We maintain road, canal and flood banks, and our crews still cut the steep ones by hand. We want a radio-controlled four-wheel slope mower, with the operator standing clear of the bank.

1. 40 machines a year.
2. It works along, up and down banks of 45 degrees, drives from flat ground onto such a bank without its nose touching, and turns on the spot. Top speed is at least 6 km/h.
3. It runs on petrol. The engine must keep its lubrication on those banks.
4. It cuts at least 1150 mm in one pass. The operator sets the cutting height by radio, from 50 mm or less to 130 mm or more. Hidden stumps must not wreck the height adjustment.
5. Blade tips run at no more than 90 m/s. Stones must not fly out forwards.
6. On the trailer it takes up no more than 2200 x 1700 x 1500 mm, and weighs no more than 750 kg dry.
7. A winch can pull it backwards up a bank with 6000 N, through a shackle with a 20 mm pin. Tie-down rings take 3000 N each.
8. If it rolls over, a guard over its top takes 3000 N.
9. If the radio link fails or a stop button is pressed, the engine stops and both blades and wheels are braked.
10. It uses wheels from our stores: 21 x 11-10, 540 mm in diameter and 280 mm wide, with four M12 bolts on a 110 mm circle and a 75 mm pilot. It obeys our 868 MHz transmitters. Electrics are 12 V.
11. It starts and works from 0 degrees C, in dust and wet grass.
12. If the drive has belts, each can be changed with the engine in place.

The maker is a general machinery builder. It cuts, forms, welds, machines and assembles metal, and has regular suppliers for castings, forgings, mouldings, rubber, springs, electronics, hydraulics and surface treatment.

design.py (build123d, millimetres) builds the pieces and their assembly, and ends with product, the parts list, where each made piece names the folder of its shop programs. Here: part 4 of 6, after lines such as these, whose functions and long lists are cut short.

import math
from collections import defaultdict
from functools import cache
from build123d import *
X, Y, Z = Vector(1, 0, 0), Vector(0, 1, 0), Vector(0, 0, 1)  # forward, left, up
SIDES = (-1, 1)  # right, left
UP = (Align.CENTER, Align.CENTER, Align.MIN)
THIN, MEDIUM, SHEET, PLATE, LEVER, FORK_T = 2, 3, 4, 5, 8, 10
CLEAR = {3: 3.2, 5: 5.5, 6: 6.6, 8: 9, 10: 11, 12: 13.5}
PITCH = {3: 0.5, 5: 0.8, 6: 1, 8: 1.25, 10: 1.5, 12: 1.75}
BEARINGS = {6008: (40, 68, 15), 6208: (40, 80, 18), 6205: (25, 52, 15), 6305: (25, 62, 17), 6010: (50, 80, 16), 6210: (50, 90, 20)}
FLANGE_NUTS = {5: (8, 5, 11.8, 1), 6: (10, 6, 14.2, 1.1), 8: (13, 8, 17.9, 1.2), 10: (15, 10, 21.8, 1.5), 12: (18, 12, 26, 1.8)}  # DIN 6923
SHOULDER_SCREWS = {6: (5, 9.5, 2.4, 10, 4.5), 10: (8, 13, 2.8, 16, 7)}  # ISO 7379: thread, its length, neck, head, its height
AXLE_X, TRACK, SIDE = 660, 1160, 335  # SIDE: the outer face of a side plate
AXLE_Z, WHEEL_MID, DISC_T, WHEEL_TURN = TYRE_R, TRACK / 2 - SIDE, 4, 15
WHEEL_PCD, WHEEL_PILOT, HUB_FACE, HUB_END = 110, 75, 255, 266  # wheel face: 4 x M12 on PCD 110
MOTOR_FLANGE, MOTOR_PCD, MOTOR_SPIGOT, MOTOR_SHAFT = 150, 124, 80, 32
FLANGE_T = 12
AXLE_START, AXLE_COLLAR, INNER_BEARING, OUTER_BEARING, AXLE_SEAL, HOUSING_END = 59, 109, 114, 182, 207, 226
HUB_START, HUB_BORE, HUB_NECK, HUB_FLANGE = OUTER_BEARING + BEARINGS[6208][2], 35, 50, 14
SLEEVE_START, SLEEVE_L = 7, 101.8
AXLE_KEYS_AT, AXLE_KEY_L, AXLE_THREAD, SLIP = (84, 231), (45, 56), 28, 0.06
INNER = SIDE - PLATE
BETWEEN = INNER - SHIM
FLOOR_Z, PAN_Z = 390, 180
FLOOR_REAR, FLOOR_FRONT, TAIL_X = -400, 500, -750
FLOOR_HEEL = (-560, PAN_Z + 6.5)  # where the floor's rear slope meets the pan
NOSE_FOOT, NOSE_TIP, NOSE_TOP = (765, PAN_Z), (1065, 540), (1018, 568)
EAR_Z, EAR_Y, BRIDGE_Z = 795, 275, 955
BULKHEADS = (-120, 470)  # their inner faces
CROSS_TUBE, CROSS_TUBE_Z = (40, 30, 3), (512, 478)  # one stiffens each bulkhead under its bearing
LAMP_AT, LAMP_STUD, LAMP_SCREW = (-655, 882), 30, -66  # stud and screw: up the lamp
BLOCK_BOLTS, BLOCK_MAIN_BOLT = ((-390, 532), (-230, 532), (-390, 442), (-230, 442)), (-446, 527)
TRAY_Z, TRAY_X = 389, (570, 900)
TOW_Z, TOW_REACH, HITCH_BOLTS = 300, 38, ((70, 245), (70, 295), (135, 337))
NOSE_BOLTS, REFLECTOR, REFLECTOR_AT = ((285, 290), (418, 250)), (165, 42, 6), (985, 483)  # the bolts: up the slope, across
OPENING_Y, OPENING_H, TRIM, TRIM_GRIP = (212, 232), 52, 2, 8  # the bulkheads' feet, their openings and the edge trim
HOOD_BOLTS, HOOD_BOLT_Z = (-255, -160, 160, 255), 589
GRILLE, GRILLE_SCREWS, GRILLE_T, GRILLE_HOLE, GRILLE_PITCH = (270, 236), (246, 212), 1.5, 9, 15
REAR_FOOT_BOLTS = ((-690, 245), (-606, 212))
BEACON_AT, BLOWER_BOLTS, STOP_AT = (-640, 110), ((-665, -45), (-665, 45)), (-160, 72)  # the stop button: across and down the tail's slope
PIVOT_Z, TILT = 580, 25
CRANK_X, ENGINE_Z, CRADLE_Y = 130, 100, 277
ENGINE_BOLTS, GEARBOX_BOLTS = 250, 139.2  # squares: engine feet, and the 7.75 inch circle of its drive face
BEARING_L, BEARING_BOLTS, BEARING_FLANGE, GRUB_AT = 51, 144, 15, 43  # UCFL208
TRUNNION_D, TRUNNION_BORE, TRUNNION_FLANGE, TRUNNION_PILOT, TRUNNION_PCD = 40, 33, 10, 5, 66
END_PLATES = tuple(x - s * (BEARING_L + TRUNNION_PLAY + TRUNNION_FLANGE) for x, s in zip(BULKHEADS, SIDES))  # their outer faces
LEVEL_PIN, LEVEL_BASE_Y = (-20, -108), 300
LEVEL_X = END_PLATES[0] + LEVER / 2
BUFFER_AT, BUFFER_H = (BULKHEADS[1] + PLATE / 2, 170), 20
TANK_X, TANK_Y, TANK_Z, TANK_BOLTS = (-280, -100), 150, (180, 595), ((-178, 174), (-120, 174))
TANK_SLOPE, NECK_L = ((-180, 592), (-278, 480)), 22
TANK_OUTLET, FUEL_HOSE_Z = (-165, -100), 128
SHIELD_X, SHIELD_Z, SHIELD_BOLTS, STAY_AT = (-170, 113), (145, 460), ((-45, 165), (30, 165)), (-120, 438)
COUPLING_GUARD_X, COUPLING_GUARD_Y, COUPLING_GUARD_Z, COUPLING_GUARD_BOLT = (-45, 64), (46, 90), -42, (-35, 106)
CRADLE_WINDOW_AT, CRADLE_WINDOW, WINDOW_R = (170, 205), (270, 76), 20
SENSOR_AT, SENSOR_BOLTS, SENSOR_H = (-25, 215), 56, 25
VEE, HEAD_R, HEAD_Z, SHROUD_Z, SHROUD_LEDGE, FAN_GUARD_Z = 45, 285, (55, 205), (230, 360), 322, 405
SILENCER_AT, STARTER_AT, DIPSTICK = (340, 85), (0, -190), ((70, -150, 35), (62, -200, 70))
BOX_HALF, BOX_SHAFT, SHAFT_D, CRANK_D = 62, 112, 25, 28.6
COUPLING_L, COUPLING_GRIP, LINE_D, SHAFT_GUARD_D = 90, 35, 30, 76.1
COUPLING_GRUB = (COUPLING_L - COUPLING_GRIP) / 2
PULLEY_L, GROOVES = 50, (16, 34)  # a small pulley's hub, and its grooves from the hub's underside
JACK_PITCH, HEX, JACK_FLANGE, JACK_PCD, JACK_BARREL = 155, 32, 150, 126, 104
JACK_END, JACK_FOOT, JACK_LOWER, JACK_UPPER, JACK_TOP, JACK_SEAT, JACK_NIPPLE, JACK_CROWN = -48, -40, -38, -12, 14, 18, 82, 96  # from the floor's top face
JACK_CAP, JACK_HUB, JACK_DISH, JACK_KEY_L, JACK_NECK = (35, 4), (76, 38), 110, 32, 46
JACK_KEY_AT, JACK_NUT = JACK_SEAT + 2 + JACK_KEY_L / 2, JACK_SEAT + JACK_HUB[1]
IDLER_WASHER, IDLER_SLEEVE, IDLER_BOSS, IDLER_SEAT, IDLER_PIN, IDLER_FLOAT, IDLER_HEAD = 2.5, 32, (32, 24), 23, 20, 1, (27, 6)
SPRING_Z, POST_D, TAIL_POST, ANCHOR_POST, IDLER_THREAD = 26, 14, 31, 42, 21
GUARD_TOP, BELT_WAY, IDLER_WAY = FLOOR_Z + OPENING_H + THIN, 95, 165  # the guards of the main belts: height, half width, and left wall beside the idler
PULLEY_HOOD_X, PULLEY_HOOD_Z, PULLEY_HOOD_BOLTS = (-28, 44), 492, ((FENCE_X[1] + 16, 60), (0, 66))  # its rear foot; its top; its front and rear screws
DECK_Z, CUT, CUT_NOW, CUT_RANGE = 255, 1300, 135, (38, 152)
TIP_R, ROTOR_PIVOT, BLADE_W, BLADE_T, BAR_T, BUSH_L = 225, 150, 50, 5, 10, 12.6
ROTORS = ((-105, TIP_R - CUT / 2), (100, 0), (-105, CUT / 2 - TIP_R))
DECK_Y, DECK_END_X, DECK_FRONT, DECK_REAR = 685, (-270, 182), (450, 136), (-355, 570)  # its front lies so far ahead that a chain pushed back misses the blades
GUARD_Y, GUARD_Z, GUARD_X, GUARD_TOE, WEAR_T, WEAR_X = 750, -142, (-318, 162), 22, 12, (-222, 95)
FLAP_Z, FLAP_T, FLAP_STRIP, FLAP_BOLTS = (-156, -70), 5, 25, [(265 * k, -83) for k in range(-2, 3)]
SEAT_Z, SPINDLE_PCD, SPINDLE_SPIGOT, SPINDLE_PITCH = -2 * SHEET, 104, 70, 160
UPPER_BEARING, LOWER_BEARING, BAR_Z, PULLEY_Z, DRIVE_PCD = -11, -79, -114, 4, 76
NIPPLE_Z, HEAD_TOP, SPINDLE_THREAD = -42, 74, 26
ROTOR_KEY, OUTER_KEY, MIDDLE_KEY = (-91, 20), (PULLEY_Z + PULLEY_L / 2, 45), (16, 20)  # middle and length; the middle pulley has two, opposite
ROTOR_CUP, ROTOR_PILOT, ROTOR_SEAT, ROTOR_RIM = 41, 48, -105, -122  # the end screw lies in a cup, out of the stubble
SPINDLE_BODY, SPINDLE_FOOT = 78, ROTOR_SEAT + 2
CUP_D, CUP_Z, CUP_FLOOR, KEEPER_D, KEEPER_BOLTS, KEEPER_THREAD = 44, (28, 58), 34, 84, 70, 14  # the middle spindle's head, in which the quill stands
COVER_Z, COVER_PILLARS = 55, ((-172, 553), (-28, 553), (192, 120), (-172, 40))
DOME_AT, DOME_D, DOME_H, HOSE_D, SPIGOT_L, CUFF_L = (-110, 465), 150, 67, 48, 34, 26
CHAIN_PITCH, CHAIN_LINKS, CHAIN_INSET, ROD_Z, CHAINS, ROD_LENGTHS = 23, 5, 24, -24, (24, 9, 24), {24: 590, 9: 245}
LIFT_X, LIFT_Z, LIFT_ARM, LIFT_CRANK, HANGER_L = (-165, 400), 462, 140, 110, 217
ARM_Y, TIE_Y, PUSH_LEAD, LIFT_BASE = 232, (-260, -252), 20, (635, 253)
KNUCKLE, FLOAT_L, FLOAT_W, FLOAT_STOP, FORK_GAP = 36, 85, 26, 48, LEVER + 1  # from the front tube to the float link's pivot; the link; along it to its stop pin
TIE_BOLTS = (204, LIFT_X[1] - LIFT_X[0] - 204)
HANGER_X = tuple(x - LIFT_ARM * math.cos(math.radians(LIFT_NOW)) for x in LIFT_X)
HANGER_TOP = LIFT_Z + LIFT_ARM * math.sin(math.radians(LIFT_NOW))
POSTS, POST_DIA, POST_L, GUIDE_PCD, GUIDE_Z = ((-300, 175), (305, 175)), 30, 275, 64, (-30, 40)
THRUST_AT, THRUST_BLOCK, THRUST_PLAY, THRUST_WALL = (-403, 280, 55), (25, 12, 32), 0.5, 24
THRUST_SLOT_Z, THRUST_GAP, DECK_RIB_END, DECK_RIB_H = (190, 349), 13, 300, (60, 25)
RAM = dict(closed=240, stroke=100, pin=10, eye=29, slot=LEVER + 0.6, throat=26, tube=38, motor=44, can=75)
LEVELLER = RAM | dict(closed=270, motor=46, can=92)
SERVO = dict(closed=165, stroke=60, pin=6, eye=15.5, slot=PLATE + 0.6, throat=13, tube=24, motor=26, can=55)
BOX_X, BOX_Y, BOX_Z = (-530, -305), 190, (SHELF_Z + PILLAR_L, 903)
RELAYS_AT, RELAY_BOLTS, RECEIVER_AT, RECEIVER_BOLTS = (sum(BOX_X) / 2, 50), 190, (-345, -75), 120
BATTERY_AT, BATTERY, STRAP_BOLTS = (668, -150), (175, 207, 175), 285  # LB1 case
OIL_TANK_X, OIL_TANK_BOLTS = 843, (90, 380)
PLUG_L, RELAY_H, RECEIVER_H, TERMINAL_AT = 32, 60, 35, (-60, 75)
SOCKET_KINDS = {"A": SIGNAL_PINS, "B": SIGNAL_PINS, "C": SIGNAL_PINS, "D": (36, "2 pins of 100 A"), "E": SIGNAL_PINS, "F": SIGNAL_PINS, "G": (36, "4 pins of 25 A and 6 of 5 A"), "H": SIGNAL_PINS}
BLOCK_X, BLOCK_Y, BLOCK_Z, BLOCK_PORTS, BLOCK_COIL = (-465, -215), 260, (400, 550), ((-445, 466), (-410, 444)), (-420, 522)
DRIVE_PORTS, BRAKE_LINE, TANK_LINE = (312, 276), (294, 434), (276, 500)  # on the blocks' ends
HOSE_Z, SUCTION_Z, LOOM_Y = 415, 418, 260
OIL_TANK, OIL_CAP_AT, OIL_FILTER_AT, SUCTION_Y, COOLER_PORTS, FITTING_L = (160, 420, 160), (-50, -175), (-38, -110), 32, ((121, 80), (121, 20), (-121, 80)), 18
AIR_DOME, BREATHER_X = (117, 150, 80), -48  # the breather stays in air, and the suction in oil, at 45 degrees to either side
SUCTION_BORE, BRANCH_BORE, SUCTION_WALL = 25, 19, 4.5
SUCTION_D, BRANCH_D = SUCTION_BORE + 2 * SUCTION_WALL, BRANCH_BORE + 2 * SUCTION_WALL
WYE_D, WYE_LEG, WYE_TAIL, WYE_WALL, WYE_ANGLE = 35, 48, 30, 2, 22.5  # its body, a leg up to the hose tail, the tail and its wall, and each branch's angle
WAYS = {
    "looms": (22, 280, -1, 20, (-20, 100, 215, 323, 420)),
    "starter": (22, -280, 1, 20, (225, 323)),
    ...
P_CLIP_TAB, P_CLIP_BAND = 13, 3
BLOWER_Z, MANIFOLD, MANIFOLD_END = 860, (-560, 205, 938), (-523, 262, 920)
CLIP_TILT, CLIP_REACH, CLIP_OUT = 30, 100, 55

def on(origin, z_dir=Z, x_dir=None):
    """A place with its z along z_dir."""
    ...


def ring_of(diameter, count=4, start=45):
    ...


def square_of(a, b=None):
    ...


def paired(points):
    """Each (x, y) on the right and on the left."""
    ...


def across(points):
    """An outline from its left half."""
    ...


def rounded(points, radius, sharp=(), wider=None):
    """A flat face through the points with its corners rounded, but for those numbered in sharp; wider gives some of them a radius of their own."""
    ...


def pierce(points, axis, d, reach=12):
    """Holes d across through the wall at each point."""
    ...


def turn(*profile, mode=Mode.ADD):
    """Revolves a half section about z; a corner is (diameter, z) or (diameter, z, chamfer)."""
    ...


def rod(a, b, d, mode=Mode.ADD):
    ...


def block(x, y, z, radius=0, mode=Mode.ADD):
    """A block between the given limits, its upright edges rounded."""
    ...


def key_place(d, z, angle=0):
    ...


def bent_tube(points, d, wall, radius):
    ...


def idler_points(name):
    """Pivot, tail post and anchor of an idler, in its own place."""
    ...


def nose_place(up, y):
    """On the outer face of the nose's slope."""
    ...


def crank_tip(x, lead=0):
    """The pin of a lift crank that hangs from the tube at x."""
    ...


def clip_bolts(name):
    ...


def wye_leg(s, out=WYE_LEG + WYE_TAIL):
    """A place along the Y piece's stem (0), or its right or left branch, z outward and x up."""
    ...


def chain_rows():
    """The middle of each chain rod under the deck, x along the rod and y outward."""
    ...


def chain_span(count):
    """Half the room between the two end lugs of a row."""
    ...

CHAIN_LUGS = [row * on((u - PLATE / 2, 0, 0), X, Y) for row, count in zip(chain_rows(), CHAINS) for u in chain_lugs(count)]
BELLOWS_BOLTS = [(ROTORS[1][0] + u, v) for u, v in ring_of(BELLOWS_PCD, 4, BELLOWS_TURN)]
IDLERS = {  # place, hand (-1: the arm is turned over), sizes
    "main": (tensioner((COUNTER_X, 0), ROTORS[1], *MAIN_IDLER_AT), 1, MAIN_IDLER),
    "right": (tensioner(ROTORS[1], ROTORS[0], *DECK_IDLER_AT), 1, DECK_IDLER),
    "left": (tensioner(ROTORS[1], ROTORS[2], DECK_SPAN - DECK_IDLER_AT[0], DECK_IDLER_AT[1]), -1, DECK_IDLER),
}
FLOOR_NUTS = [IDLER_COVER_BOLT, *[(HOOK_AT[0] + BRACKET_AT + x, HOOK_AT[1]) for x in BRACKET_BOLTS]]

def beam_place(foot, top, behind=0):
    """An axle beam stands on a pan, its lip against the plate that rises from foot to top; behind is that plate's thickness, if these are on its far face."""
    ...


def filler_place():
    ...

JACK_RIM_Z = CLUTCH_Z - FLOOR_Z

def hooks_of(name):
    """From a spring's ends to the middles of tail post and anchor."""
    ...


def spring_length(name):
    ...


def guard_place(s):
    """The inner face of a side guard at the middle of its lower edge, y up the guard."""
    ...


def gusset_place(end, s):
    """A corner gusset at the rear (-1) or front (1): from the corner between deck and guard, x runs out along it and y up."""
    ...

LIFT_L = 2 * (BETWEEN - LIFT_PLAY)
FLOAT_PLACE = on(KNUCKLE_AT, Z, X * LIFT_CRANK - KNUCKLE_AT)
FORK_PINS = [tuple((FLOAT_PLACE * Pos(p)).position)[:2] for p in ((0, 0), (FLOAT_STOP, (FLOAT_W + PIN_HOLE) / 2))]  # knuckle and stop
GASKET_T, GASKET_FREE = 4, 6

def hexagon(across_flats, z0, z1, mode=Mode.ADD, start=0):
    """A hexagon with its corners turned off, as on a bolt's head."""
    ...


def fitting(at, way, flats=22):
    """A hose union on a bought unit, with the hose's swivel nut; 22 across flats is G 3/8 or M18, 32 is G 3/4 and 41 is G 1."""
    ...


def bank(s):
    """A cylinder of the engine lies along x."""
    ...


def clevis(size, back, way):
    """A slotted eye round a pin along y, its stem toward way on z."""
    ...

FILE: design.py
def actuator(size):
    """The case: origin at its pin, the rod leaves along z, the motor lies toward x."""
    throat, d, motor = size["throat"], size["tube"], size["motor"]
    with BuildPart() as case:
        clevis(size, throat + 1, 1)
        block((-d / 2 - 1, 1.5 * motor + 1), (-motor / 2 - 1, motor / 2 + 1), (throat, throat + motor), motor / 3)
        rod((0, 0, throat), (0, 0, size["closed"] - throat - 8), d)
        rod((motor, 0, throat), (motor, 0, throat + motor + size["can"]), motor)
        rod((0, 0, throat + motor), (0, 0, size["closed"]), 0.8 * d + 0.2, Mode.SUBTRACT)
    return case.part


def actuator_rod(size):
    """Origin at its pin."""
    with BuildPart() as piece:
        clevis(size, size["throat"] + 6, -1)
        rod((0, 0, -size["throat"] - 2), (0, 0, size["throat"] + size["motor"] + 2 - size["closed"]), 0.8 * size["tube"])
    return piece.part


@cache
def make_ram():
    return actuator(RAM)


@cache
def make_ram_rod():
    return actuator_rod(RAM)


@cache
def make_leveller():
    return actuator(LEVELLER)


@cache
def make_leveller_rod():
    return actuator_rod(LEVELLER)


@cache
def make_servo():
    return actuator(SERVO)


@cache
def make_servo_rod():
    return actuator_rod(SERVO)


@cache
def make_valve_block(s):
    with BuildPart() as valves:
        block(BLOCK_X, sorted((s * BLOCK_Y, s * INNER)), BLOCK_Z)
        for x, way in zip(BLOCK_X, (-X, X)):
            for y in DRIVE_PORTS:
                fitting((x, s * y, HOSE_Z), way)
            fitting((x, s * BRAKE_LINE[0], BRAKE_LINE[1]), way, 12)
        fitting((BLOCK_X[0], s * TANK_LINE[0], TANK_LINE[1]), -X, 17)
        for x, z in BLOCK_PORTS:
            fitting((x, s * BLOCK_Y, z), -Y * s)
        rod(*[(BLOCK_COIL[0], s * y, BLOCK_COIL[1]) for y in (BLOCK_Y, BLOCK_Y - 24)], 36)  # unloading valve's coil
        for (x, z), d in [*[(p, 8) for p in BLOCK_BOLTS], (BLOCK_MAIN_BOLT, 12)]:
            rod((x, s * INNER, z), (x, s * (INNER - 24), z), d, Mode.SUBTRACT)
    return valves.part


@cache
def make_oil_tank():  # origin on the tray
    (long, wide, high), (dome, narrow, crown) = OIL_TANK, (*AIR_DOME[:2], OIL_TANK[2] + AIR_DOME[2])
    with BuildPart() as tank:
        block((-long / 2, long / 2), (-wide / 2, wide / 2), (0, high), 12)
        fillet(tank.edges().group_by(Axis.Z)[-1], 8)
        block((-long / 2, dome - long / 2), (-narrow / 2, narrow / 2), (high - 10, crown), 12)
        block((3 - long / 2, long / 2 - 3), (3 - wide / 2, wide / 2 - 3), (10, high - 3), 12, Mode.SUBTRACT)
        block((3 - long / 2, dome - long / 2 - 3), (3 - narrow / 2, narrow / 2 - 3), (high - 10, crown - 3), 12, Mode.SUBTRACT)
        for x, y in square_of(*OIL_TANK_BOLTS):
            rod((x, y, 9), (x, y, 20), 18)
        rod((BREATHER_X, 0, crown), (BREATHER_X, 0, crown + 20), 18)
        rod((BREATHER_X, 0, crown + 20), (BREATHER_X, 0, crown + 42), 40)
        rod((*OIL_CAP_AT, high - 1), (*OIL_CAP_AT, high + 24), 40)
        rod((*OIL_FILTER_AT, high - 1), (*OIL_FILTER_AT, high + 36), 56)
        fitting((*OIL_FILTER_AT, high + 36), Z)
        outlet = Vector(-long / 2, SUCTION_Y, SUCTION_Z - TRAY_Z)
        fitting(outlet, -X, 41)
        rod(outlet, outlet + X * long / 2, SUCTION_BORE + 2 * THIN)  # the pick-up pipe draws from the middle of the tank
        rod(outlet - X * FITTING_L, outlet + X * long / 2, SUCTION_BORE, Mode.SUBTRACT)
        for x, y in square_of(*OIL_TANK_BOLTS):
            rod((x, y, 0), (x, y, 16), 8, Mode.SUBTRACT)
    return tank.part


def screw_cap(d):
    with BuildPart() as cap:
        turn((0, 0), (d, 0), (d, 24, 4), (0, 24))
        with PolarLocations(d / 2 + 3, 10):
            Hole(5)
    return cap.part


@cache
def make_oil_cap():
    return screw_cap(62)


@cache
def make_fuel_cap():
    return screw_cap(68)


@cache
def make_filler_neck():
    with BuildPart() as neck:
        turn((40, -THIN), (43.8, -THIN), (43.8, 0), (54, 0), (54, NECK_L), (40, NECK_L))
    return neck.part


@cache
def make_grommet():
    with BuildPart() as grommet:
        turn((10, -THIN - 3), (26, -THIN - 3, 1), (26, -THIN), (20, -THIN), (20, 0), (26, 0), (26, 3, 1), (10, 3))
    return grommet.part


@cache
def make_window_trim(long, wide):  # a U-section round a window in a plate that lies on z = 0
    with BuildPart() as trim:
        for grow, z, high, mode in ((TRIM_GRIP, -TRIM, PLATE + 2 * TRIM, Mode.ADD), (TRIM_GRIP, 0, PLATE, Mode.SUBTRACT), (0, 0, PLATE, Mode.ADD), (-TRIM, -TRIM, PLATE + 2 * TRIM, Mode.SUBTRACT)):
            with BuildSketch(Plane.XY.offset(z)):
                RectangleRounded(long + 2 * grow, wide + 2 * grow, WINDOW_R + grow)
            extrude(amount=high, mode=mode)
    return trim.part


@cache
def make_edge_trim():  # along x on the lower edge of a plate that stands on y = 0
    half = (INNER - OPENING_Y[1]) / 2 - 6
    with BuildPart() as trim:
        block((-half, half), (-TRIM, TRIM_GRIP), (-TRIM, PLATE + TRIM))
        block((-half, half), (0, TRIM_GRIP), (0, PLATE), mode=Mode.SUBTRACT)
    return trim.part


@cache
def make_p_clip(bore):  # origin at its bolt, what it holds runs along x
    reach, middle = bore / 2 + P_CLIP_TAB, bore / 2 + P_CLIP_BAND
    with BuildPart() as clip:
        block((-7.5, 7.5), (-8, reach), (0, THIN), 2)
        rod((-7.5, reach, middle), (7.5, reach, middle), bore + 5)
        rod((-7.5, reach, middle), (7.5, reach, middle), bore, Mode.SUBTRACT)
        pierce([(0, 0, 0)], Z, CLEAR[6])
    return clip.part


@cache
def make_hose_tail():
    with BuildPart() as tail:
        turn((5, -THIN), (7.8, -THIN), (7.8, 0), (14, 0), (14, 6), (7, 6), (7, 18), (8.5, 18), (6.5, 24), (5, 24))
    return tail.part


@cache
def make_y_piece():  # origin where its legs meet, the stem along x
    legs = [(0, SUCTION_BORE, WYE_D), *[(s, BRANCH_BORE, BRANCH_D) for s in SIDES]]
    with BuildPart() as wye:
        rod((-WYE_D / 2, 0, 0), (0, 0, 0), WYE_D)
        for s, tail, body in legs:
            rod((0, 0, 0), wye_leg(s, WYE_LEG).position, body)
            rod(wye_leg(s, WYE_LEG).position, wye_leg(s).position, tail)
        for s, tail, _ in legs:
            rod(wye_leg(s, -WYE_WALL).position, wye_leg(s).position, tail - 2 * WYE_WALL, Mode.SUBTRACT)
    return wye.part


@cache
def make_oil_cooler():  # hangs under the grille
    wide, long = GRILLE
    with BuildPart() as cooler:
        block((-wide / 2, wide / 2), (-long / 2, long / 2), (-34, 0), 4)
        for k in range(-9, 10):
            block((26 - wide / 2, wide / 2 - 26), (10 * k - 3, 10 * k + 3), (-34, 0), mode=Mode.SUBTRACT)
        turn((186, -34), (196, -34), (196, -60), (186, -60))
        rod((0, 0, -34), (0, 0, -72), 84)  # fan motor
        for port in COOLER_PORTS:
            fitting((*port, -34), -Z, 19)
        for x, y in square_of(*GRILLE_SCREWS):
            rod((x, y, 0), (x, y, -16), 6, Mode.SUBTRACT)
    return cooler.part


@cache
def make_battery():
    long, wide, high = BATTERY
    with BuildPart() as battery:
        block((-long / 2, long / 2), (-wide / 2, wide / 2), (0, high), 6)
        fillet(battery.edges().group_by(Axis.Z)[-1], 3)
        for s in SIDES:
            x, y = TERMINAL_AT[0], s * TERMINAL_AT[1]
            block((x - 30, x + 22), (y - 24, y + 24) if s > 0 else (y - 30, y + 24), (high - 22, high), mode=Mode.SUBTRACT)
            rod((x, y, high - 23), (x, y, high - 2), 18)
    return battery.part


@cache
def make_terminal():
    with BuildPart() as clamp:
        block((-34, 17), (-17, 17), (0, 30), 12)
        fillet(clamp.edges().group_by(Axis.Z)[-1], 5)
        rod((0, 0, 0), (0, 0, 20), 18, Mode.SUBTRACT)
    return clamp.part


def manifold_line():
    return [Vector(p) for p in across([MANIFOLD_END, MANIFOLD])]


@cache
def make_blower():
    x, top = BLOWER_BOLTS[0][0], BRIDGE_Z
    with BuildPart() as scroll:
        turn((0, -75), (116, -75, 5), (116, -38), (170, -38, 10), (170, 50, 10), (76, 50), (76, 88, 4), (0, 88))  # filter, scroll, motor
    with BuildPart() as blower:
        add(on((x, 0, BLOWER_Z), X) * scroll.part)
        block((x - 18, x + 18), (-60, 60), (BLOWER_Z + 40, top), 8)
        block((x + 20, MANIFOLD[0]), (-45, 45), (MANIFOLD[2] - 20, MANIFOLD[2] + 14))
        add(bent_tube(manifold_line(), HOSE_D, 0, 40))
        for u, v in BLOWER_BOLTS:
            rod((u, v, top), (u, v, top - 18), 8, Mode.SUBTRACT)
    return blower.part


@cache
def make_hose_cuff(bore=HOSE_D, d=HOSE_D + 6):  # the hose's end with its worm-drive clip
    with BuildPart() as cuff:
        turn((bore, 0), (d, 0), (d, 5), (d + 2, 5), (d + 2, 17), (d, 17), (d, CUFF_L), (bore, CUFF_L))
        rod((d / 2 + 3, -12, 11), (d / 2 + 3, 12, 11), 10)
    return cuff.part


@cache
def make_hose_clip():  # origin at its bolt, the hose runs along x
    with BuildPart() as clip:
        block((-10, 10), (-10, CLIP_REACH - 28), (0, 3), 4)
        extrude(Face(Wire.make_polygon([(-10, y, z) for y, z in ((CLIP_REACH - 34, 0), (CLIP_REACH - 31, 0), (CLIP_REACH, CLIP_OUT), (CLIP_REACH - 3, CLIP_OUT))])), 20, dir=X)
        rod((-10, CLIP_REACH, CLIP_OUT), (10, CLIP_REACH, CLIP_OUT), HOSE_D + 10)
        rod((-10, CLIP_REACH, CLIP_OUT), (10, CLIP_REACH, CLIP_OUT), HOSE_D + 4, Mode.SUBTRACT)
        pierce([(0, 0, 0)], Z, CLEAR[6])
    return clip.part


@cache
def make_lashing_ring():  # the ring hangs toward x
    with BuildPart() as ring:
        turn((0, -20), (10, -20, 0.6), (10, 0), (36, 0), (36, 10), (26, 14), (26, 30, 4), (0, 30))
        add(Solid.make_torus(30, 6, Plane((34, 0, 20), x_dir=X, z_dir=Z)))
    return ring.part


@cache
def make_tail_lamp():
    with BuildPart() as lamp:
        with BuildSketch():
            SlotOverall(112, 36)
        extrude(amount=20)
        fillet(lamp.edges().group_by(Axis.Z)[-1], 12)
        block((LAMP_SCREW - 9, -48), (-9, 9), (0, 3), 8)
        pierce([(LAMP_SCREW, 0, 0)], Z, CLEAR[5])
        rod((LAMP_STUD, 0, 0), (LAMP_STUD, 0, -14), 5)
    return lamp.part


@cache
def make_beacon():
    with BuildPart() as beacon:
        revolve(rounded([(0, 0, 0), (26, 0, 0), (23, 0, 52), (0, 0, 52)], 14, sharp=(0, 1, 3)), Axis.Z)
        rod((0, 0, 0), (0, 0, -18), 10)
    return beacon.part


@cache
def make_horn():
    with BuildPart() as horn:
        turn((0, -14), (8, -14, 0.6), (8, 0), (34, 0), (34, 14), (90, 26), (90, 34), (60, 36), (60, 42), (0, 44))
    return horn.part


def module(long, wide, high, bolts):
    """A potted unit with a foot that two M5 screws hold."""
    with BuildPart() as unit:
        block((-bolts / 2 - 8, bolts / 2 + 8), (-wide / 2, wide / 2), (0, 3), 5)
        block((-long / 2, long / 2), (-wide / 2, wide / 2), (3, high), 5)
        with GridLocations(bolts, 0, 2, 1):
            Hole(CLEAR[5] / 2)
    return unit.part


@cache
def make_inclinometer():
    return module(38, 44, SENSOR_H, SENSOR_BOLTS)


@cache
def make_relay_module():
    return module(RELAY_BOLTS - 20, 90, RELAY_H, RELAY_BOLTS)


@cache
def make_receiver():
    return module(RECEIVER_BOLTS - 20, 64, RECEIVER_H, RECEIVER_BOLTS)


@cache
def make_socket(code):  # with its plug; the key's angle is its code
    d, angle = SOCKET_KINDS[code][0], 360 * list(SOCKET_KINDS).index(code) / len(SOCKET_KINDS)
    with BuildPart() as socket:
        turn((0, -22), (d - 4, -22), (d - 4, -12), (d, -12), (d, 0), (d + 9, 0), (d + 9, 3), (d + 2, 3), (d + 2, 8), (d + 7, 8), (d + 7, 20), (d, 20), (d - 6, PLUG_L), (0, PLUG_L))
        with Locations(Rot(0, 0, angle) * Pos(d / 2 + 1, 0, 3)):
            Box(4, 3, 5, align=UP)
    return socket.part


@cache
def make_panel_nut(d):
    with BuildPart() as nut:
        hexagon(d + 5, 0, 5)
        Hole(d / 2)
    return nut.part


@cache
def make_switch_body():
    with BuildPart() as body:
        turn((0, -47), (21, -47), (21, -13), (22, -13), (22, 0), (29.5, 0), (29.5, 11, 1), (0, 11))
    return body.part


@cache
def make_stop_head():
    with BuildPart() as head:
        revolve(rounded([(0, 0, 20), (20, 0, 20), (20, 0, 39), (0, 0, 39)], 9, sharp=(0, 1, 3)), Axis.Z)
        rod((0, 0, 11), (0, 0, 21), 18)
    return head.part


@cache
def make_switch_key():
    with BuildPart() as key:
        rod((0, 0, 11), (0, 0, 14), 18)
        extrude(rounded([(x, -2, z) for x, z in ((-5, 14), (5, 14), (12, 24), (12, 40), (-12, 40), (-12, 24))], 6, sharp=(0, 1)), 4, dir=Y)
    return key.part


@cache
def make_aerial():
    with BuildPart() as aerial:
        turn((0, -10), (12, -10), (12, 0), (24, 0), (24, 8), (12, 16), (8, 46, 2), (0, 46))
    return aerial.part


@cache
def make_lid_gasket():  # hangs in the lid; the box's rim squeezes it by a third
    with BuildPart() as gasket:
        block(BOX_X, (-BOX_Y, BOX_Y), (-GASKET_FREE, 0), 3)
        block((BOX_X[0] + 8, BOX_X[1] - 8), (8 - BOX_Y, BOX_Y - 8), (-GASKET_FREE, 0), 3, Mode.SUBTRACT)
    return gasket.part


# ======== Where each copy stands, in the order of assembly ========

at, bodies, joins, order = defaultdict(list), defaultdict(list), [], []
HERE, OVER, ARM_TOP = Location(), Rot(180, 0, 0), IDLER_WASHER + LEVER
HAND = {-1: "right", 1: "left"}
BOLT_LENGTHS = (10, 12, 16, 20, 25, 30, 35, 40, 45, 50, 60)


def xyz(v):
    return [round(c, 4) + 0 for c in Vector(v)]


def way_of(place, way):
    return xyz((place * Pos(Vector(way))).position - place.position)

class Bench:
    """The steps that build the machine or, with a name, a group aside. Places count from base."""

    def __init__(self, name=None, body="frame", base=HERE):
        self.name, self.body, self.base, self.steps = name, body, base, [] if name else order

    def note(self, name, place, body=None):
        at[name].append(self.base * place)
        bodies[body or self.body].append(f"{name}-{len(at[name])}")
        return f"{name}-{len(at[name])}"

    def step(self, copies, way, travel, then=()):
        """then: further moves on the way out, in the machine's axes."""
        moves = {"path": [xyz(Vector(way).normalized() * travel), *map(xyz, then)]} if then else {"from": way, "travel": travel}
        self.steps.append({"put": copies, **(moves if self.steps else {})})

    def fit(self, name, *places, way=Z, travel=80, body=None, then=(), **joined):
        """Each copy comes from way, as seen from its own place; joined gives the kind of join and the copies."""
        copies, ways = [self.note(name, p, body) for p in places], [way_of(self.base * p, way) for p in places]
        for k, w in enumerate(ways):
            if w not in ways[:k]:
                self.step([c for c, v in zip(copies, ways) if v == w], w, travel, then)
        joins.extend([copy, other, kind] for kind, others in joined.items() for copy in copies for other in others)
        return copies

    def unit(self, place, *parts, way=Z, travel=80, then=()):
        """The parts (name, place, body) of one bought unit go in together."""
        copies = [self.note(name, place * p, body) for name, p, body in parts]
        self.step(copies, way_of(self.base * place, way), travel, then)
        return copies

    def lay(self, name, place):
        """An endless belt is looped over its pulleys, for which "wound" stands"""
        self.steps.append({"put": [self.note(name, place)], "in_place": "wound"})

    def take(self, group, way, travel, then=()):
        order.append({"group": group.name, "steps": group.steps})
        self.step(["@" + group.name], way_of(self.base, way), travel, then)

    def screw(self, d, length, *places, body=None, then=()):
        return self.fit(f"Bolt M{d}x{length}", *places, travel=length + 5, body=body, then=then)

    def nut(self, d, *places, kind="Nut", body=None, way=Z, travel=16, then=()):
        for place in places:
            self.fit(f"{kind} M{d}", place, way=way, travel=travel, body=body, then=then)

    def bolt(self, d, grip, *places, then=()):
        """Bolts with their heads on the places, and nuts grip below."""
        self.screw(d, next(n for n in BOLT_LENGTHS if n >= grip + FLANGE_NUTS[d][1] + PITCH[d]), *places)
        self.nut(d, *[p * Pos(0, 0, -grip) * OVER for p in places], then=then)

    def bearing(self, number, place, turning, way=Z, travel=80):
        still = "deck" if self.body == "deck" else "frame"
        return self.unit(place, (f"Bearing {number} outer", HERE, still), (f"Bearing {number} inner", HERE, turning), way=way, travel=travel)

    def pin(self, size, place, body, then=(), nut_then=None):
        """The shoulder screw through an actuator's eye; its head is on the +z side of place."""
        length = {10: 30, 6: 16}[size["pin"]]
        seat = place * Pos(0, 0, size["eye"] / 2 - length)
        self.fit(f"Shoulder screw {size['pin']}x{length}", seat, travel=length + SHOULDER_SCREWS[size["pin"]][1] + 1, body=body, then=then)
        self.nut(SHOULDER_SCREWS[size["pin"]][0], seat * OVER, kind="Lock nut", body=body, then=nut_then or then)

    def pivot(self, place, body):
        """A shoulder screw through a link into a tapped lever, whose face is place."""
        self.fit("Shoulder screw 10x10", place, travel=26, body=body)
        self.nut(8, place * Pos(0, 0, -LEVER) * OVER, kind="Jam nut", body=body)

    def actuator(self, kind, size, name, base, tip, motor_side, heads, way, travel, then=(), pin_then=(), nut_then=None):
        """An actuator with the pin at its base."""
        along = (Vector(tip) - Vector(base)).normalized()
        place = on(base, along, Vector(motor_side) - along * along.dot(Vector(motor_side)))
        copies = self.unit(place, (kind, HERE, f"{name} actuator"), (f"{kind} rod", Pos(0, 0, math.dist(base, tip)), f"{name} rod"), way=way, travel=travel, then=then)
        self.pin(size, on(base, heads), f"{name} actuator", pin_then, nut_then)
        actuators[name] = (base, tip, size, copies)

    def shim(self, points, way, travel=32):
        """Shims inside both side plates; their slots lead."""
        self.fit("Shim", *[on((x, s * BETWEEN, z), Y * s, way.cross(Y * s)) for s in SIDES for x, z in points], way=Y, travel=travel)

    def idler_arm(self, name, place, way, travel, then=()):
        """An idler's arm is built aside on its pin, and comes from way."""
        (_, hand, size), body = IDLERS[name], f"{name} idler arm"
        pivot, arm = place * Pos(idler_points(name)[0]), Bench(body, body, self.base)
        lever = arm.fit(f"{size['name']} arm", place * (Pos(0, 0, IDLER_WASHER) if hand > 0 else Pos(0, 0, ARM_TOP) * Rot(0, 180, 0)))
        boss = arm.fit("Idler boss", pivot * Pos(0, 0, IDLER_WASHER), travel=12, weld=lever)
        arm.fit("Bush 20", pivot * Pos(0, 0, IDLER_WASHER + 2), travel=25, press=boss)
        arm.fit("Idler pin", pivot * Pos(0, 0, IDLER_WASHER), travel=30, body=self.body)
        self.fit("Thrust washer", pivot, travel=10)
        self.take(arm, way, travel, then)
        self.screw(10, 25, pivot * Pos(0, 0, -SHEET) * OVER)

    def idler(self, name, place, pulley_path=(Z * 60,), spring_path=(Z * 60,), screw_then=(), post_then=()):
        """Once the belt is laid: the pulley on its arm, and the spring on the arm's tail."""
        size, body = IDLERS[name][2], f"{name} idler arm"
        _, tail, anchor = (Vector(p) for p in idler_points(name))
        along, kind = (anchor - tail).normalized(), size["spring"]
        wheel = self.unit(place * Pos(0, 0, ARM_TOP), (f"{size['name']} pulley", HERE, f"{name} idler"), (f"{size['name']} sleeve", HERE, body), way=pulley_path[0], travel=pulley_path[0].length, then=pulley_path[1:])[0]
        self.screw(8, 40, place * Pos(0, 0, ARM_TOP + IDLER_SLEEVE), body=body, then=screw_then)
        coil = self.base * place * on(tail - along * hooks_of(kind)[0] + Z * SPRING_Z, along, Z.cross(along))
        spring = self.note(kind, self.base.inverse() * coil)
        self.step([spring], xyz(spring_path[0].normalized()), spring_path[0].length, spring_path[1:])
        self.fit(f"Spring post {TAIL_POST}", place * Pos(tail + Z * ARM_TOP), travel=35, body=body, then=post_then)
        self.screw(8, 40, place * Pos(tail + Z * (ARM_TOP + TAIL_POST)), body=body, then=post_then)
        idlers[name] = (self.base * place, self.body, wheel, spring, [xyz((coil * Pos(0, 0, z)).position) for z in (0, spring_length(kind))])

    def grub(self, hub):
        """The grub screw of a coupling hub, a quarter turn from the key."""
        self.fit("Grub screw", hub * on((0, SHAFT_D / 2 + 8, COUPLING_GRUB), Y), travel=22, body="line shaft")


actuators, idlers = {}, {}
PIVOT, DECK = Pos(0, 0, PIVOT_Z), Pos(0, 0, DECK_Z)
mower = Bench()


def spots(points, z):
    return [Pos(x, y, z) for x, y in points]


def on_sides(points, y=SIDE):
    """Places on both side plates, z outward."""
    return [on((x, s * y, z), Y * s, X) for s in SIDES for x, z in points]


# ---- Chassis weldment
floor = mower.fit("Floor", HERE)
bulkheads = mower.fit("Bulkhead", *[on((x, 0, PIVOT_Z), X, Y) for x in (BULKHEADS[0] - PLATE, BULKHEADS[1])], way=Y, weld=floor)
mower.fit("Belt tunnel", HERE, travel=130, weld=floor + bulkheads[:1])
fence = mower.fit("Belt fence", HERE, travel=130, weld=floor)
mower.fit("Weld nut M8", *[p * OVER for p in spots(paired(PULLEY_HOOD_BOLTS[:1]), GUARD_TOP - THIN)], travel=20, weld=fence)
mower.fit("Weld nut M8", *[p * OVER for p in spots(FLOOR_NUTS, FLOOR_Z - SHEET)], travel=20, weld=floor)
for x, s, z, wall in zip(BULKHEADS, SIDES, CROSS_TUBE_Z, bulkheads):
    mower.fit("Cross tube", on((x - s * CROSS_TUBE[0] / 2, -INNER, z), Y, X), way=X * -s, travel=20, weld=[wall])
mower.fit("Thrust plate", *[on((0, s * THRUST_AT[1] + LEVER / 2, 0), -Y, X) for s in SIDES], way=-Y, travel=220, weld=floor)
rear_pan = mower.fit("Rear pan", HERE, way=-X, travel=250, weld=floor)
nose = mower.fit("Nose", HERE, way=X, travel=250, weld=floor)
mower.fit("Weld nut M8", *[on((NOSE_TOP[0] - SHEET, y, HOOD_BOLT_Z), -X) for y in HOOD_BOLTS], travel=60, weld=nose)
mower.fit("Tow lug", on((TAIL_X - TOW_REACH, LEVER / 2, TOW_Z), -Y, X), way=-X, weld=rear_pan)
mower.fit("Tow gusset", on((TAIL_X + SHEET, LEVER / 2, PAN_Z + SHEET), -Y, X), way=Y, travel=220, weld=rear_pan)
mower.fit("Lift lug", on((LIFT_BASE[0], LEVER / 2, LIFT_BASE[1]), -Y, X), way=Y, travel=200, weld=nose)
beams = mower.fit("Axle beam", beam_place(FLOOR_HEEL, (FLOOR_REAR, FLOOR_Z)), travel=250, weld=rear_pan + floor)
beams += mower.fit("Axle beam", beam_place(NOSE_FOOT, NOSE_TIP, SHEET), travel=250, weld=nose)
for s in SIDES:
    side_plate = mower.fit(f"Side plate {HAND[s]}", HERE, way=Y * s, travel=160, weld=floor + bulkheads + rear_pan + nose + beams + ["Cross tube-1", "Cross tube-2"])
    mower.fit("Weld nut M8", *[Pos(x, s * y, BRIDGE_Z - PLATE) * OVER for x, y in REAR_FOOT_BOLTS], travel=20, weld=side_plate)
mower.fit("Level lug", on((LEVEL_X - LEVER / 2, LEVEL_BASE_Y, PIVOT_Z + LEVEL_PIN[1]), X, Y), way=Y, travel=200, weld=side_plate)
for x, wall in zip((BULKHEADS[0] - PLATE, BULKHEADS[1]), bulkheads):
    mower.fit("Edge trim", *[on((x, s * (INNER + OPENING_Y[1]) / 2, FLOOR_Z + OPENING_H), X, Y) for s in SIDES], way=-Y, travel=15, clamp=[wall])
mower.bolt(8, SHEET, *[nose_place(*p) for p in paired(NOSE_BOLTS)])  # these and the next stop the holes for a front guard and a hitch
mower.bolt(10, SHEET, *[on((TAIL_X, s * y, z), -X) for s in SIDES for y, z in HITCH_BOLTS])
for name, (bore, _, side, spacer_l, _) in WAYS.items():
    clips = [p * Rot(0, 0, 180 * (side > 0)) for p in spots(clip_bolts(name), FLOOR_Z + spacer_l)]
    if spacer_l:
        mower.fit(f"Clip spacer {spacer_l}", *spots(clip_bolts(name), FLOOR_Z), travel=15)
    mower.fit(f"P clip {bore}", *clips, travel=15)
    mower.bolt(6, THIN + spacer_l + SHEET, *[p * Pos(0, 0, THIN) for p in clips])

# ---- Axles and wheel motors
WHEELS = {f"{end} {HAND[s]} wheel": (x, s) for end, x in (("rear", -AXLE_X), ("front", AXLE_X)) for s in SIDES}
for wheel, (x, s) in WHEELS.items():
    flange = on((x, s * SIDE, AXLE_Z), Y * s, X)
    shaft = Bench(f"{wheel} shaft", wheel, flange * Rot(0, 0, WHEEL_TURN))
    shaft.fit("Axle", HERE)
    shaft.fit(f"Key 10x8x{AXLE_KEY_L[0]}", key_place(MOTOR_SHAFT, AXLE_KEYS_AT[0]), travel=12)
    shaft.bearing(6008, Pos(0, 0, INNER_BEARING), wheel, travel=180)
    shaft.fit("Axle spacer", Pos(0, 0, INNER_BEARING + BEARINGS[6008][2]), travel=165)
    shaft.bearing(6208, Pos(0, 0, OUTER_BEARING), wheel, travel=90)
    shaft.fit(f"Key 10x8x{AXLE_KEY_L[1]}", key_place(HUB_BORE, AXLE_KEYS_AT[1]), travel=12)
    axle = Bench(f"{wheel} axle", "frame", flange)
    housing = axle.fit("Axle housing", HERE)
    axle.take(shaft, Z, 190)
    axle.fit("Circlip 80", Pos(0, 0, HUB_START), travel=70, snap=housing)
    axle.fit("Axle seal", Pos(0, 0, AXLE_SEAL), travel=65, press=housing)
    axle.fit("Drive sleeve", Pos(0, 0, SLEEVE_START) * Rot(0, 0, WHEEL_TURN), way=-Z, travel=115, body=wheel)
    ports = on(flange.position, Y * s, Z - X * math.copysign(1, x))
    mower.unit(ports, ("Wheel motor", HERE, "frame"), ("Wheel motor shaft", ports.inverse() * shaft.base, wheel), way=-Z, travel=70, then=[Z * 220])
    mower.take(axle, Y * s, 70)
    mower.screw(10, 30, *[flange * p for p in spots(ring_of(MOTOR_PCD), FLANGE_T)])
    mower.fit("Hub", shaft.base, travel=70, body=wheel)
    mower.fit("Hub washer", shaft.base * Pos(0, 0, HUB_END), travel=10, body=wheel)
    mower.screw(12, 30, shaft.base * Pos(0, 0, HUB_END + LEVER), body=wheel)

# ---- Deck guides and the pulley in the floor
FLOOR = Pos(0, 0, FLOOR_Z)
for k, post in enumerate(paired(POSTS)):
    guide = Bench(f"guide {k + 1}", base=FLOOR * Pos(post))
    sleeve = guide.fit("Guide", HERE)
    guide.fit("Bush 30", Pos(0, 0, GUIDE_Z[0]), Pos(0, 0, GUIDE_Z[1]) * OVER, way=-Z, travel=35, press=sleeve)
    mower.take(guide, Z, 60)
    mower.screw(6, 12, *[guide.base * p * OVER for p in spots(ring_of(GUIDE_PCD, 3, 0), -SHEET)])
JACK, MAIN_IDLER_PLACE = FLOOR * Pos(ROTORS[1]), FLOOR * IDLERS["main"][0]
mower.idler_arm("main", MAIN_IDLER_PLACE, X, 150, then=[Z * 200])
housing = mower.fit("Floor housing", JACK, way=-Z, travel=40)
mower.screw(8, 16, *[JACK * p for p in spots(ring_of(JACK_PCD), 0)])
mower.bearing(6210, JACK * Pos(0, 0, JACK_UPPER), "floor pulley", travel=40)
mower.fit("Circlip 90", JACK * Pos(0, 0, JACK_UPPER + BEARINGS[6210][2]), travel=20, snap=housing)
SLEEVE = JACK * Rot(0, 0, 90)
sleeve = mower.fit("Floor sleeve", SLEEVE, body="floor pulley", travel=80)
mower.fit("Floor spacer", JACK * Pos(0, 0, JACK_LOWER + BEARINGS[6010][2]), way=-Z, travel=40, body="floor pulley")
mower.bearing(6010, JACK * Pos(0, 0, JACK_LOWER), "floor pulley", way=-Z, travel=30)
mower.fit("Circlip 50", JACK * Pos(0, 0, JACK_LOWER) * OVER, travel=15, body="floor pulley", snap=sleeve)
mower.fit(f"Key 14x9x{JACK_KEY_L}", SLEEVE * key_place(50, JACK_KEY_AT), travel=12, body="floor pulley")
mower.fit("Floor pulley", SLEEVE * Pos(0, 0, JACK_RIM_Z), body="floor pulley", travel=85, press=sleeve)
mower.fit("Shaft nut", JACK * Pos(0, 0, JACK_NUT), travel=45, body="floor pulley")
mower.fit("Sleeve cap", JACK * Pos(0, 0, JACK_CROWN - JACK_CAP[1]), travel=10, body="floor pulley", press=sleeve)
mower.fit("Grease nipple", SLEEVE * on((-JACK_NECK / 2, 0, JACK_NIPPLE), -X), travel=12, body="floor pulley")

# ---- Deck lift
LIFTS = ("rear lift", "front lift")
HANGERS = {f"{lift} {HAND[s]} hanger": (lift, x, s) for lift, x in zip(LIFTS, HANGER_X) for s in SIDES}
for lift, x, tie_y, hanger_x in zip(LIFTS, LIFT_X, TIE_Y, HANGER_X):
    rocker = Bench(lift, lift)
    lever_at = lambda y, tip: on((x, y, LIFT_Z), Y, (tip[0] - x, 0, tip[1] - LIFT_Z))
    ends = [on((x, s * LIFT_L / 2, LIFT_Z), -Y * s, X) for s in SIDES]
    pipe = rocker.fit("Lift tube", ends[0])
    if lift == "front lift":
        fork = lever_at(0, crank_tip(x, PUSH_LEAD))
        for z, way in ((-FORK_GAP / 2 - FORK_T, -Z), (FORK_GAP / 2, Z)):
            rocker.fit("Push crank", fork * Pos(0, 0, z), way=way, travel=350, weld=pipe)
    for y, way in ((-ARM_Y, -Z), (ARM_Y - LEVER, Z)):
        rocker.fit("Lift arm", lever_at(y, (hanger_x, HANGER_TOP)), way=way, travel=120, weld=pipe)
    rocker.fit("Tie crank", lever_at(tie_y, crank_tip(x)), way=-Z, travel=90, weld=pipe)
    if lift == "front lift":
        rocker.fit("Float link", fork * FLOAT_PLACE * Pos(0, 0, -LEVER / 2), way=X, travel=90)
        for point in FORK_PINS:
            rocker.pin(RAM, fork * Pos(point), lift)
    rocker.fit("Lift axle", on((x, -BETWEEN, LIFT_Z), Y, X), travel=680, body="frame")
    rocker.fit("Bush 20", *[p * Pos(0, 0, 1) for p in ends], way=-Z, travel=30, press=pipe)
    mower.take(rocker, Z, 320)
    mower.shim([(x, LIFT_Z)], Z)
    mower.screw(10, 25, *on_sides([(x, LIFT_Z)]))
tie = Bench("tie bar", "tie bar")
tie_ends = [(crank_tip(x)[0], y, crank_tip(x)[1]) for x, y in zip(LIFT_X, TIE_Y)]
for end, heading in zip(tie_ends, (X, -X)):
    tie.fit("Tie bar", on(Vector(end) - Y, -Y, heading), way=-Z, travel=20)
tie.bolt(8, 2 * LEVER, *[on(Vector(tie_ends[0]) + X * u - Y * (1 + LEVER), -Y) for u in TIE_BOLTS])
mower.take(tie, -Z, 60)
for lift, end in zip(LIFTS, tie_ends):
    mower.pivot(on(end, -Y), lift)
push = crank_tip(LIFT_X[1], PUSH_LEAD)
mower.actuator("Large actuator", RAM, "lift", (LIFT_BASE[0], 0, LIFT_BASE[1]), (push[0], 0, push[1]), Z, Y, -X, 35, then=[(-90, 0, 27), (-57, 0, -9), -Z * 300], pin_then=[Y * 15, Z * 450], nut_then=[-Y * 15, Z * 450])
mower.pin(RAM, on((push[0], 0, push[1]), Y), "lift rod")

# ---- Cutting deck
deck = Bench("deck", "deck", DECK)
shell = deck.fit("Deck", HERE)
deck.fit("Spindle seat", *spots(ROTORS, SEAT_Z), way=-Z, weld=shell)
deck.fit("Post seat", *spots(paired(POSTS), -SHEET - LEVER), way=-Z, weld=shell)
deck.fit("Wear bar", *[guard_place(s) * Pos(s * (sum(WEAR_X) - sum(GUARD_X)) / 2, 2) for s in SIDES], weld=shell, travel=30)
deck.fit("Corner gusset", *[gusset_place(end, s) for end in SIDES for s in SIDES], way=-Y, travel=150, weld=shell)
deck.fit("Cover pillar", *spots(paired(COVER_PILLARS), -SHEET), weld=shell, travel=20)
deck.fit("Deck lug", *[on((x, y, HANGER_TOP - HANGER_L - DECK_Z), -Y, X) for x in HANGER_X for y in (LEVER - ARM_Y, ARM_Y)], way=Y, weld=shell, travel=20)
deck.fit("Deck rib", *[on((0, s * THRUST_AT[1] + LEVER / 2, 0), -Y, X) for s in SIDES], way=-Y, weld=shell, travel=150)
deck.fit("Thrust lug", *[on((0, s * THRUST_AT[1] + y, 0), -Y, X) for s in SIDES for y in (-THRUST_GAP / 2, THRUST_GAP / 2 + LEVER)], way=Y, weld=shell)
deck.fit("Chain lug", *CHAIN_LUGS, way=-Y, weld=shell)
rows = list(zip(chain_rows(), CHAINS))
for k, way in ((1, -X), (0, -X), (2, X)):  # the chains are held up between the lugs, and the rod is pushed through them
    (row, count), length = rows[k], ROD_LENGTHS[CHAINS[k]]
    strands = deck.fit("Chain", *[row * Pos((n - (count - 1) / 2) * CHAIN_PITCH, 0, 4) * Rot(0, 0, 90) for n in range(count)], way=-Z, travel=40)
    deck.fit(f"Chain rod {length}", row * on((length / 2, 0, 0), X), way=Z * way.X, travel=length + (20 if count > 9 else 60), linked=strands)
deck.nut(8, *[row * on((s * (chain_span(count) + PLATE), 0, 0), X * s) for row, count in rows for s in SIDES], kind="Lock nut", travel=14, then=[-Z * 160])
skirt = on((DECK_REAR[0], 0, 0), -X, -Y)
deck.fit("Rear flap", skirt, travel=20)
deck.fit("Flap strip", skirt * Pos(0, 0, FLAP_T), travel=20)
deck.bolt(6, MEDIUM + FLAP_T + SHEET, *[skirt * p for p in spots(FLAP_BOLTS, FLAP_T + MEDIUM)])
deck.fit("Guide post", *spots(paired(POSTS), 0), travel=20)
deck.screw(12, 30, *[p * OVER for p in spots(paired(POSTS), -SHEET - LEVER)])
ROTOR_NAMES, ROTOR_TURNS, BLADES = ("right rotor", "middle rotor", "left rotor"), (30, 0, 120), {}
for rotor, centre, angle in zip(ROTOR_NAMES, ROTORS, ROTOR_TURNS):
    hub = Pos(centre)
    housing = deck.fit("Spindle housing", hub, way=-Z, travel=30)
    deck.screw(8, 20, *[hub * p for p in spots(ring_of(SPINDLE_PCD), 0)])
    deck.fit("Grease nipple", hub * on((SPINDLE_BODY / 2, 0, NIPPLE_Z), X), travel=12)
    deck.bearing(6305, hub * Pos(0, 0, LOWER_BEARING), rotor, way=-Z, travel=40)
    deck.fit("Circlip 62", hub * Pos(0, 0, LOWER_BEARING) * OVER, travel=20, snap=housing)
    deck.fit("Spindle spacer", hub * Pos(0, 0, LOWER_BEARING + BEARINGS[6305][2]), body=rotor)
    deck.bearing(6205, hub * Pos(0, 0, UPPER_BEARING), rotor, travel=30)
    hub *= Rot(0, 0, angle)
    shaft, kind = Bench(f"{rotor} shaft", rotor, DECK * hub), "Middle" if rotor == "middle rotor" else "Outer"
    shaft.fit(f"{kind} spindle", HERE)
    (z, length), angles = {"Middle": (MIDDLE_KEY, (0, 180)), "Outer": (OUTER_KEY, (0,))}[kind]
    shaft.fit(f"Key 8x7x{length}", *[key_place(SHAFT_D, z, a) for a in angles], travel=12)
    upper = rotor == "left rotor"
    shaft.fit(f"{kind} pulley", Pos(0, 0, PULLEY_Z + PULLEY_L) * OVER if upper else Pos(0, 0, PULLEY_Z), way=Z if upper else -Z, travel=180)
    deck.take(shaft, Z, 130)
    deck.fit(f"Key 8x7x{ROTOR_KEY[1]}", hub * key_place(SHAFT_D, ROTOR_KEY[0]), travel=8, body=rotor)
    cutter = Bench(f"{rotor} cutter", rotor, DECK * hub)
    cutter.fit("Rotor hub", HERE)
    cutter.fit("Carrier bar", Pos(0, 0, BAR_Z), way=-Z, travel=20)
    cutter.screw(10, 25, *[p * OVER for p in spots(ring_of(DRIVE_PCD), BAR_Z)])
    for n in range(2):
        pivot, blade = Rot(0, 0, 180 * n) * Pos(ROTOR_PIVOT, 0, BAR_Z), f"{rotor} blade {n + 1}"
        cutter.fit("Blade", pivot * Pos(0, 0, -BLADE_T - 0.5), way=-Z, travel=20, body=blade)
        cutter.fit("Blade bush", pivot, way=-Z, travel=20)
        cutter.fit("Blade screw", pivot * Pos(0, 0, 0.06 - BUSH_L) * OVER, travel=45)
        cutter.nut(12, pivot * Pos(0, 0, BAR_T), kind="Lock nut")
        BLADES[blade] = (rotor, (cutter.base * pivot).position)
    deck.take(cutter, -Z, 80)
    deck.fit("End washer", hub * Pos(0, 0, ROTOR_SEAT) * OVER, travel=25, body=rotor)
    deck.screw(10, 30, hub * Pos(0, 0, ROTOR_SEAT - PLATE) * OVER, body=rotor)
for s, hand in HAND.items():
    place = IDLERS[hand][0]
    deck.idler_arm(hand, place, Z, 60)
    deck.lay("Deck belt", place * Pos(0, 0, PULLEY_Z + GROOVES[s > 0]) * Rot(0, 180 * (s > 0), 0) * IDLERS["right"][0].inverse())
    deck.idler(hand, place)
    anchor = place * Pos(idler_points(hand)[2])
    deck.fit(f"Spring post {ANCHOR_POST}", anchor, travel=50)
    deck.bolt(8, ANCHOR_POST + SHEET, anchor * Pos(0, 0, ANCHOR_POST))
for s, hand in HAND.items():
    cover, dome = Bench(f"{hand} belt cover", "deck", DECK), Pos(DOME_AT[0], s * DOME_AT[1], COVER_Z)
    lid = cover.fit(f"Belt cover {hand}", HERE)
    wall = cover.fit("Dome wall", dome, weld=lid)
    top = cover.fit("Dome lid", dome * Pos(0, 0, DOME_H), weld=wall)
    spigot = cover.fit("Hose spigot", dome * Pos(0, 0, DOME_H + MEDIUM), weld=top)
    cover.fit("Clinch nut M6", *[p * OVER for p in spots([p for p in BELLOWS_BOLTS if p[1] * s > 0], COVER_Z - THIN)], travel=8, press=lid)
    cover.fit("Hose cuff", dome * Pos(0, 0, DOME_H + MEDIUM + SPIGOT_L - CUFF_L), clamp=spigot)
    deck.take(cover, Z, 80)
deck.screw(8, 16, *spots(paired(COVER_PILLARS), COVER_Z))
cup, middle = Pos(*ROTORS[1], CUP_Z[1]), ROTOR_NAMES[1]
deck.fit("Quill", Pos(ROTORS[1]), travel=30, body=middle)
for k in range(2):
    deck.fit("Quill keeper", cup * Pos(0, 0, k * THIN) * Rot(0, 0, 180 * k), way=Y, travel=60, body=middle)
deck.screw(6, 16, *[cup * Pos(s * KEEPER_BOLTS / 2, 0, 2 * THIN) for s in SIDES], body=middle)
boot = Pos(*ROTORS[1], COVER_Z)
deck.fit("Bellows", boot, travel=160, clamp=["Floor housing-1"])
deck.fit("Bellows ring", boot * Pos(0, 0, THIN), travel=160)
deck.screw(6, 12, *spots(BELLOWS_BOLTS, COVER_Z + 2 * THIN))
for hanger, (lift, x, s) in HANGERS.items():
    deck.fit("Hanger", on((x, s * (ARM_Y + 1), HANGER_TOP - DECK_Z), Y * s, -Z), way=-X, travel=40, body=hanger)
    deck.pivot(on((x, s * ARM_Y, HANGER_TOP - HANGER_L - DECK_Z), Y * s), "deck")
mower.take(deck, -Z, 380)
for lift, x, s in HANGERS.values():
    mower.pivot(on((x, s * ARM_Y, HANGER_TOP), Y * s), lift)
for s in SIDES:  # a block goes into its slot below the lugs, and is slid up between them
    point = (THRUST_AT[0], s * THRUST_AT[1], DECK_Z + THRUST_AT[2])
    mower.fit("Slide block", Pos(point), way=-Z, travel=100, then=[Y * -s * 40, -Z * 220], body="deck")
    mower.pin(RAM, on(point, Y * -s), "deck", nut_then=[-Z * 330])
mower.fit("End washer", *spots(paired(POSTS), DECK_Z + POST_L), travel=10, body="deck")
mower.screw(10, 25, *spots(paired(POSTS), DECK_Z + POST_L + PLATE), body="deck")

# ---- Cradle with engine, fuel tank and cage
cradle = Bench("cradle", "cradle", PIVOT)
tray = cradle.fit("Cradle", HERE)
cradle.fit("Cradle lever", on((END_PLATES[0], 0, 0), X, Y), way=-Y, weld=tray)
cradle.fit("Cradle end", on((END_PLATES[1] - LEVER, 0, 0), X, Y), way=-Y, weld=tray)
cradle.fit("Window trim {}x{}".format(*CRADLE_WINDOW), *spots(paired([CRADLE_WINDOW_AT]), ENGINE_Z - PLATE), travel=20, snap=tray)
for face, wall_x, out in zip(END_PLATES, BULKHEADS, (-X, X)):
    end = on((face, 0, 0), out, Y)
    cradle.fit("Trunnion", end, travel=20)
    cradle.screw(8, 16, *[end * p * OVER for p in spots(ring_of(TRUNNION_PCD), -LEVER)])
    bearing = on((wall_x, 0, 0), -out, Y)
    cradle.unit(bearing, ("Pivot bearing", HERE, "frame"), ("Pivot bearing insert", HERE, "cradle"), way=-Z, travel=60)
    cradle.fit("Grub screw", bearing * on((TRUNNION_D / 2 + 8, 0, GRUB_AT), X), travel=12)
buffers = spots(paired([BUFFER_AT]), ENGINE_Z)
cradle.fit("Buffer", *[p * Pos(0, 0, -PLATE) for p in buffers], way=-Z, travel=30)
cradle.nut(8, *buffers)
ENGINE = Pos(CRANK_X, 0, ENGINE_Z)
cradle.unit(ENGINE, *[(name, HERE, "cradle") for name in ("Engine block", "Engine shroud", "Air cleaner", "Silencer")], ("Crankshaft", HERE, "crank"),
            *[("Valve cover", bank(s) * on((HEAD_R, 0, sum(HEAD_Z) / 2), X, Y), "cradle") for s in SIDES], ("Dipstick cap", on(DIPSTICK[1], Vector(DIPSTICK[1]) - Vector(DIPSTICK[0])), "cradle"), travel=180)
cradle.screw(10, 25, *[ENGINE * p * OVER for p in spots(square_of(ENGINE_BOLTS), -PLATE)])
COUPLING = [(name, p, "line shaft") for name, p in (("Coupling hub", HERE), ("Coupling hub", OVER), ("Coupling spider", HERE))]
bevel = Bench("engine gearbox", base=PIVOT * Pos(CRANK_X, 0))
bevel.unit(HERE, ("Engine gearbox", HERE, "cradle"), ("Engine gearbox sleeve", HERE, "crank"), ("Engine gearbox shaft", on((0, 0, 0), -X, Z), "line shaft"))
front_coupling = on((COUPLING_GRIP - COUPLING_L / 2 - BOX_SHAFT, 0, 0), X, Z)
bevel.unit(front_coupling, *COUPLING, way=-Z, travel=40)
cradle.take(bevel, -Z, 100)
cradle.screw(10, 35, *[ENGINE * p * OVER for p in spots(square_of(GEARBOX_BOLTS), -PLATE - 10)])
cradle.fit("Coupling guard", HERE, way=-Z, travel=160)
cradle.bolt(8, THIN + PLATE, *[p * OVER for p in spots(paired([COUPLING_GUARD_BOLT]), ENGINE_Z - PLATE - THIN)])
sensor = Pos(*SENSOR_AT, ENGINE_Z)
cradle.fit("Inclinometer", sensor, travel=30)
cradle.bolt(5, 3 + PLATE, *[sensor * Pos(s * SENSOR_BOLTS / 2, 0, 3) for s in SIDES])
tank = Bench("fuel tank", "cradle", PIVOT)
front = tank.fit("Tank front", HERE)
neck = tank.fit("Filler neck", filler_place(), travel=20, weld=front)
back = tank.fit("Tank back", HERE, way=-X, travel=200, weld=front)
tank.fit("Hose tail", Pos(*TANK_OUTLET, TANK_Z[0] + 3) * OVER, travel=20, weld=back)
for s in SIDES:
    wall = tank.fit(f"Tank side {HAND[s]}", HERE, way=Y * s, travel=20, weld=front + back)
    tank.fit("Pillar", on((STAY_AT[0], s * TANK_Y, STAY_AT[1]), Y * s), travel=20, weld=wall)
tank.fit("Grommet", on((TANK_X[1] - 2, TANK_OUTLET[1], FUEL_HOSE_Z), X), travel=12, snap=front)
tank.unit(filler_place(), ("Fuel cap", Pos(0, 0, NECK_L), "cradle"), travel=20)
cradle.take(tank, -X, 130)
cradle.bolt(8, MEDIUM + PLATE, *spots(paired(TANK_BOLTS), ENGINE_Z + MEDIUM))
for s in SIDES:
    cradle.fit(f"Shield {HAND[s]}", HERE, way=Y * s, travel=40)

cradle.bolt(8, THIN + PLATE, *on_sides(SHIELD_BOLTS, CRADLE_Y + THIN))
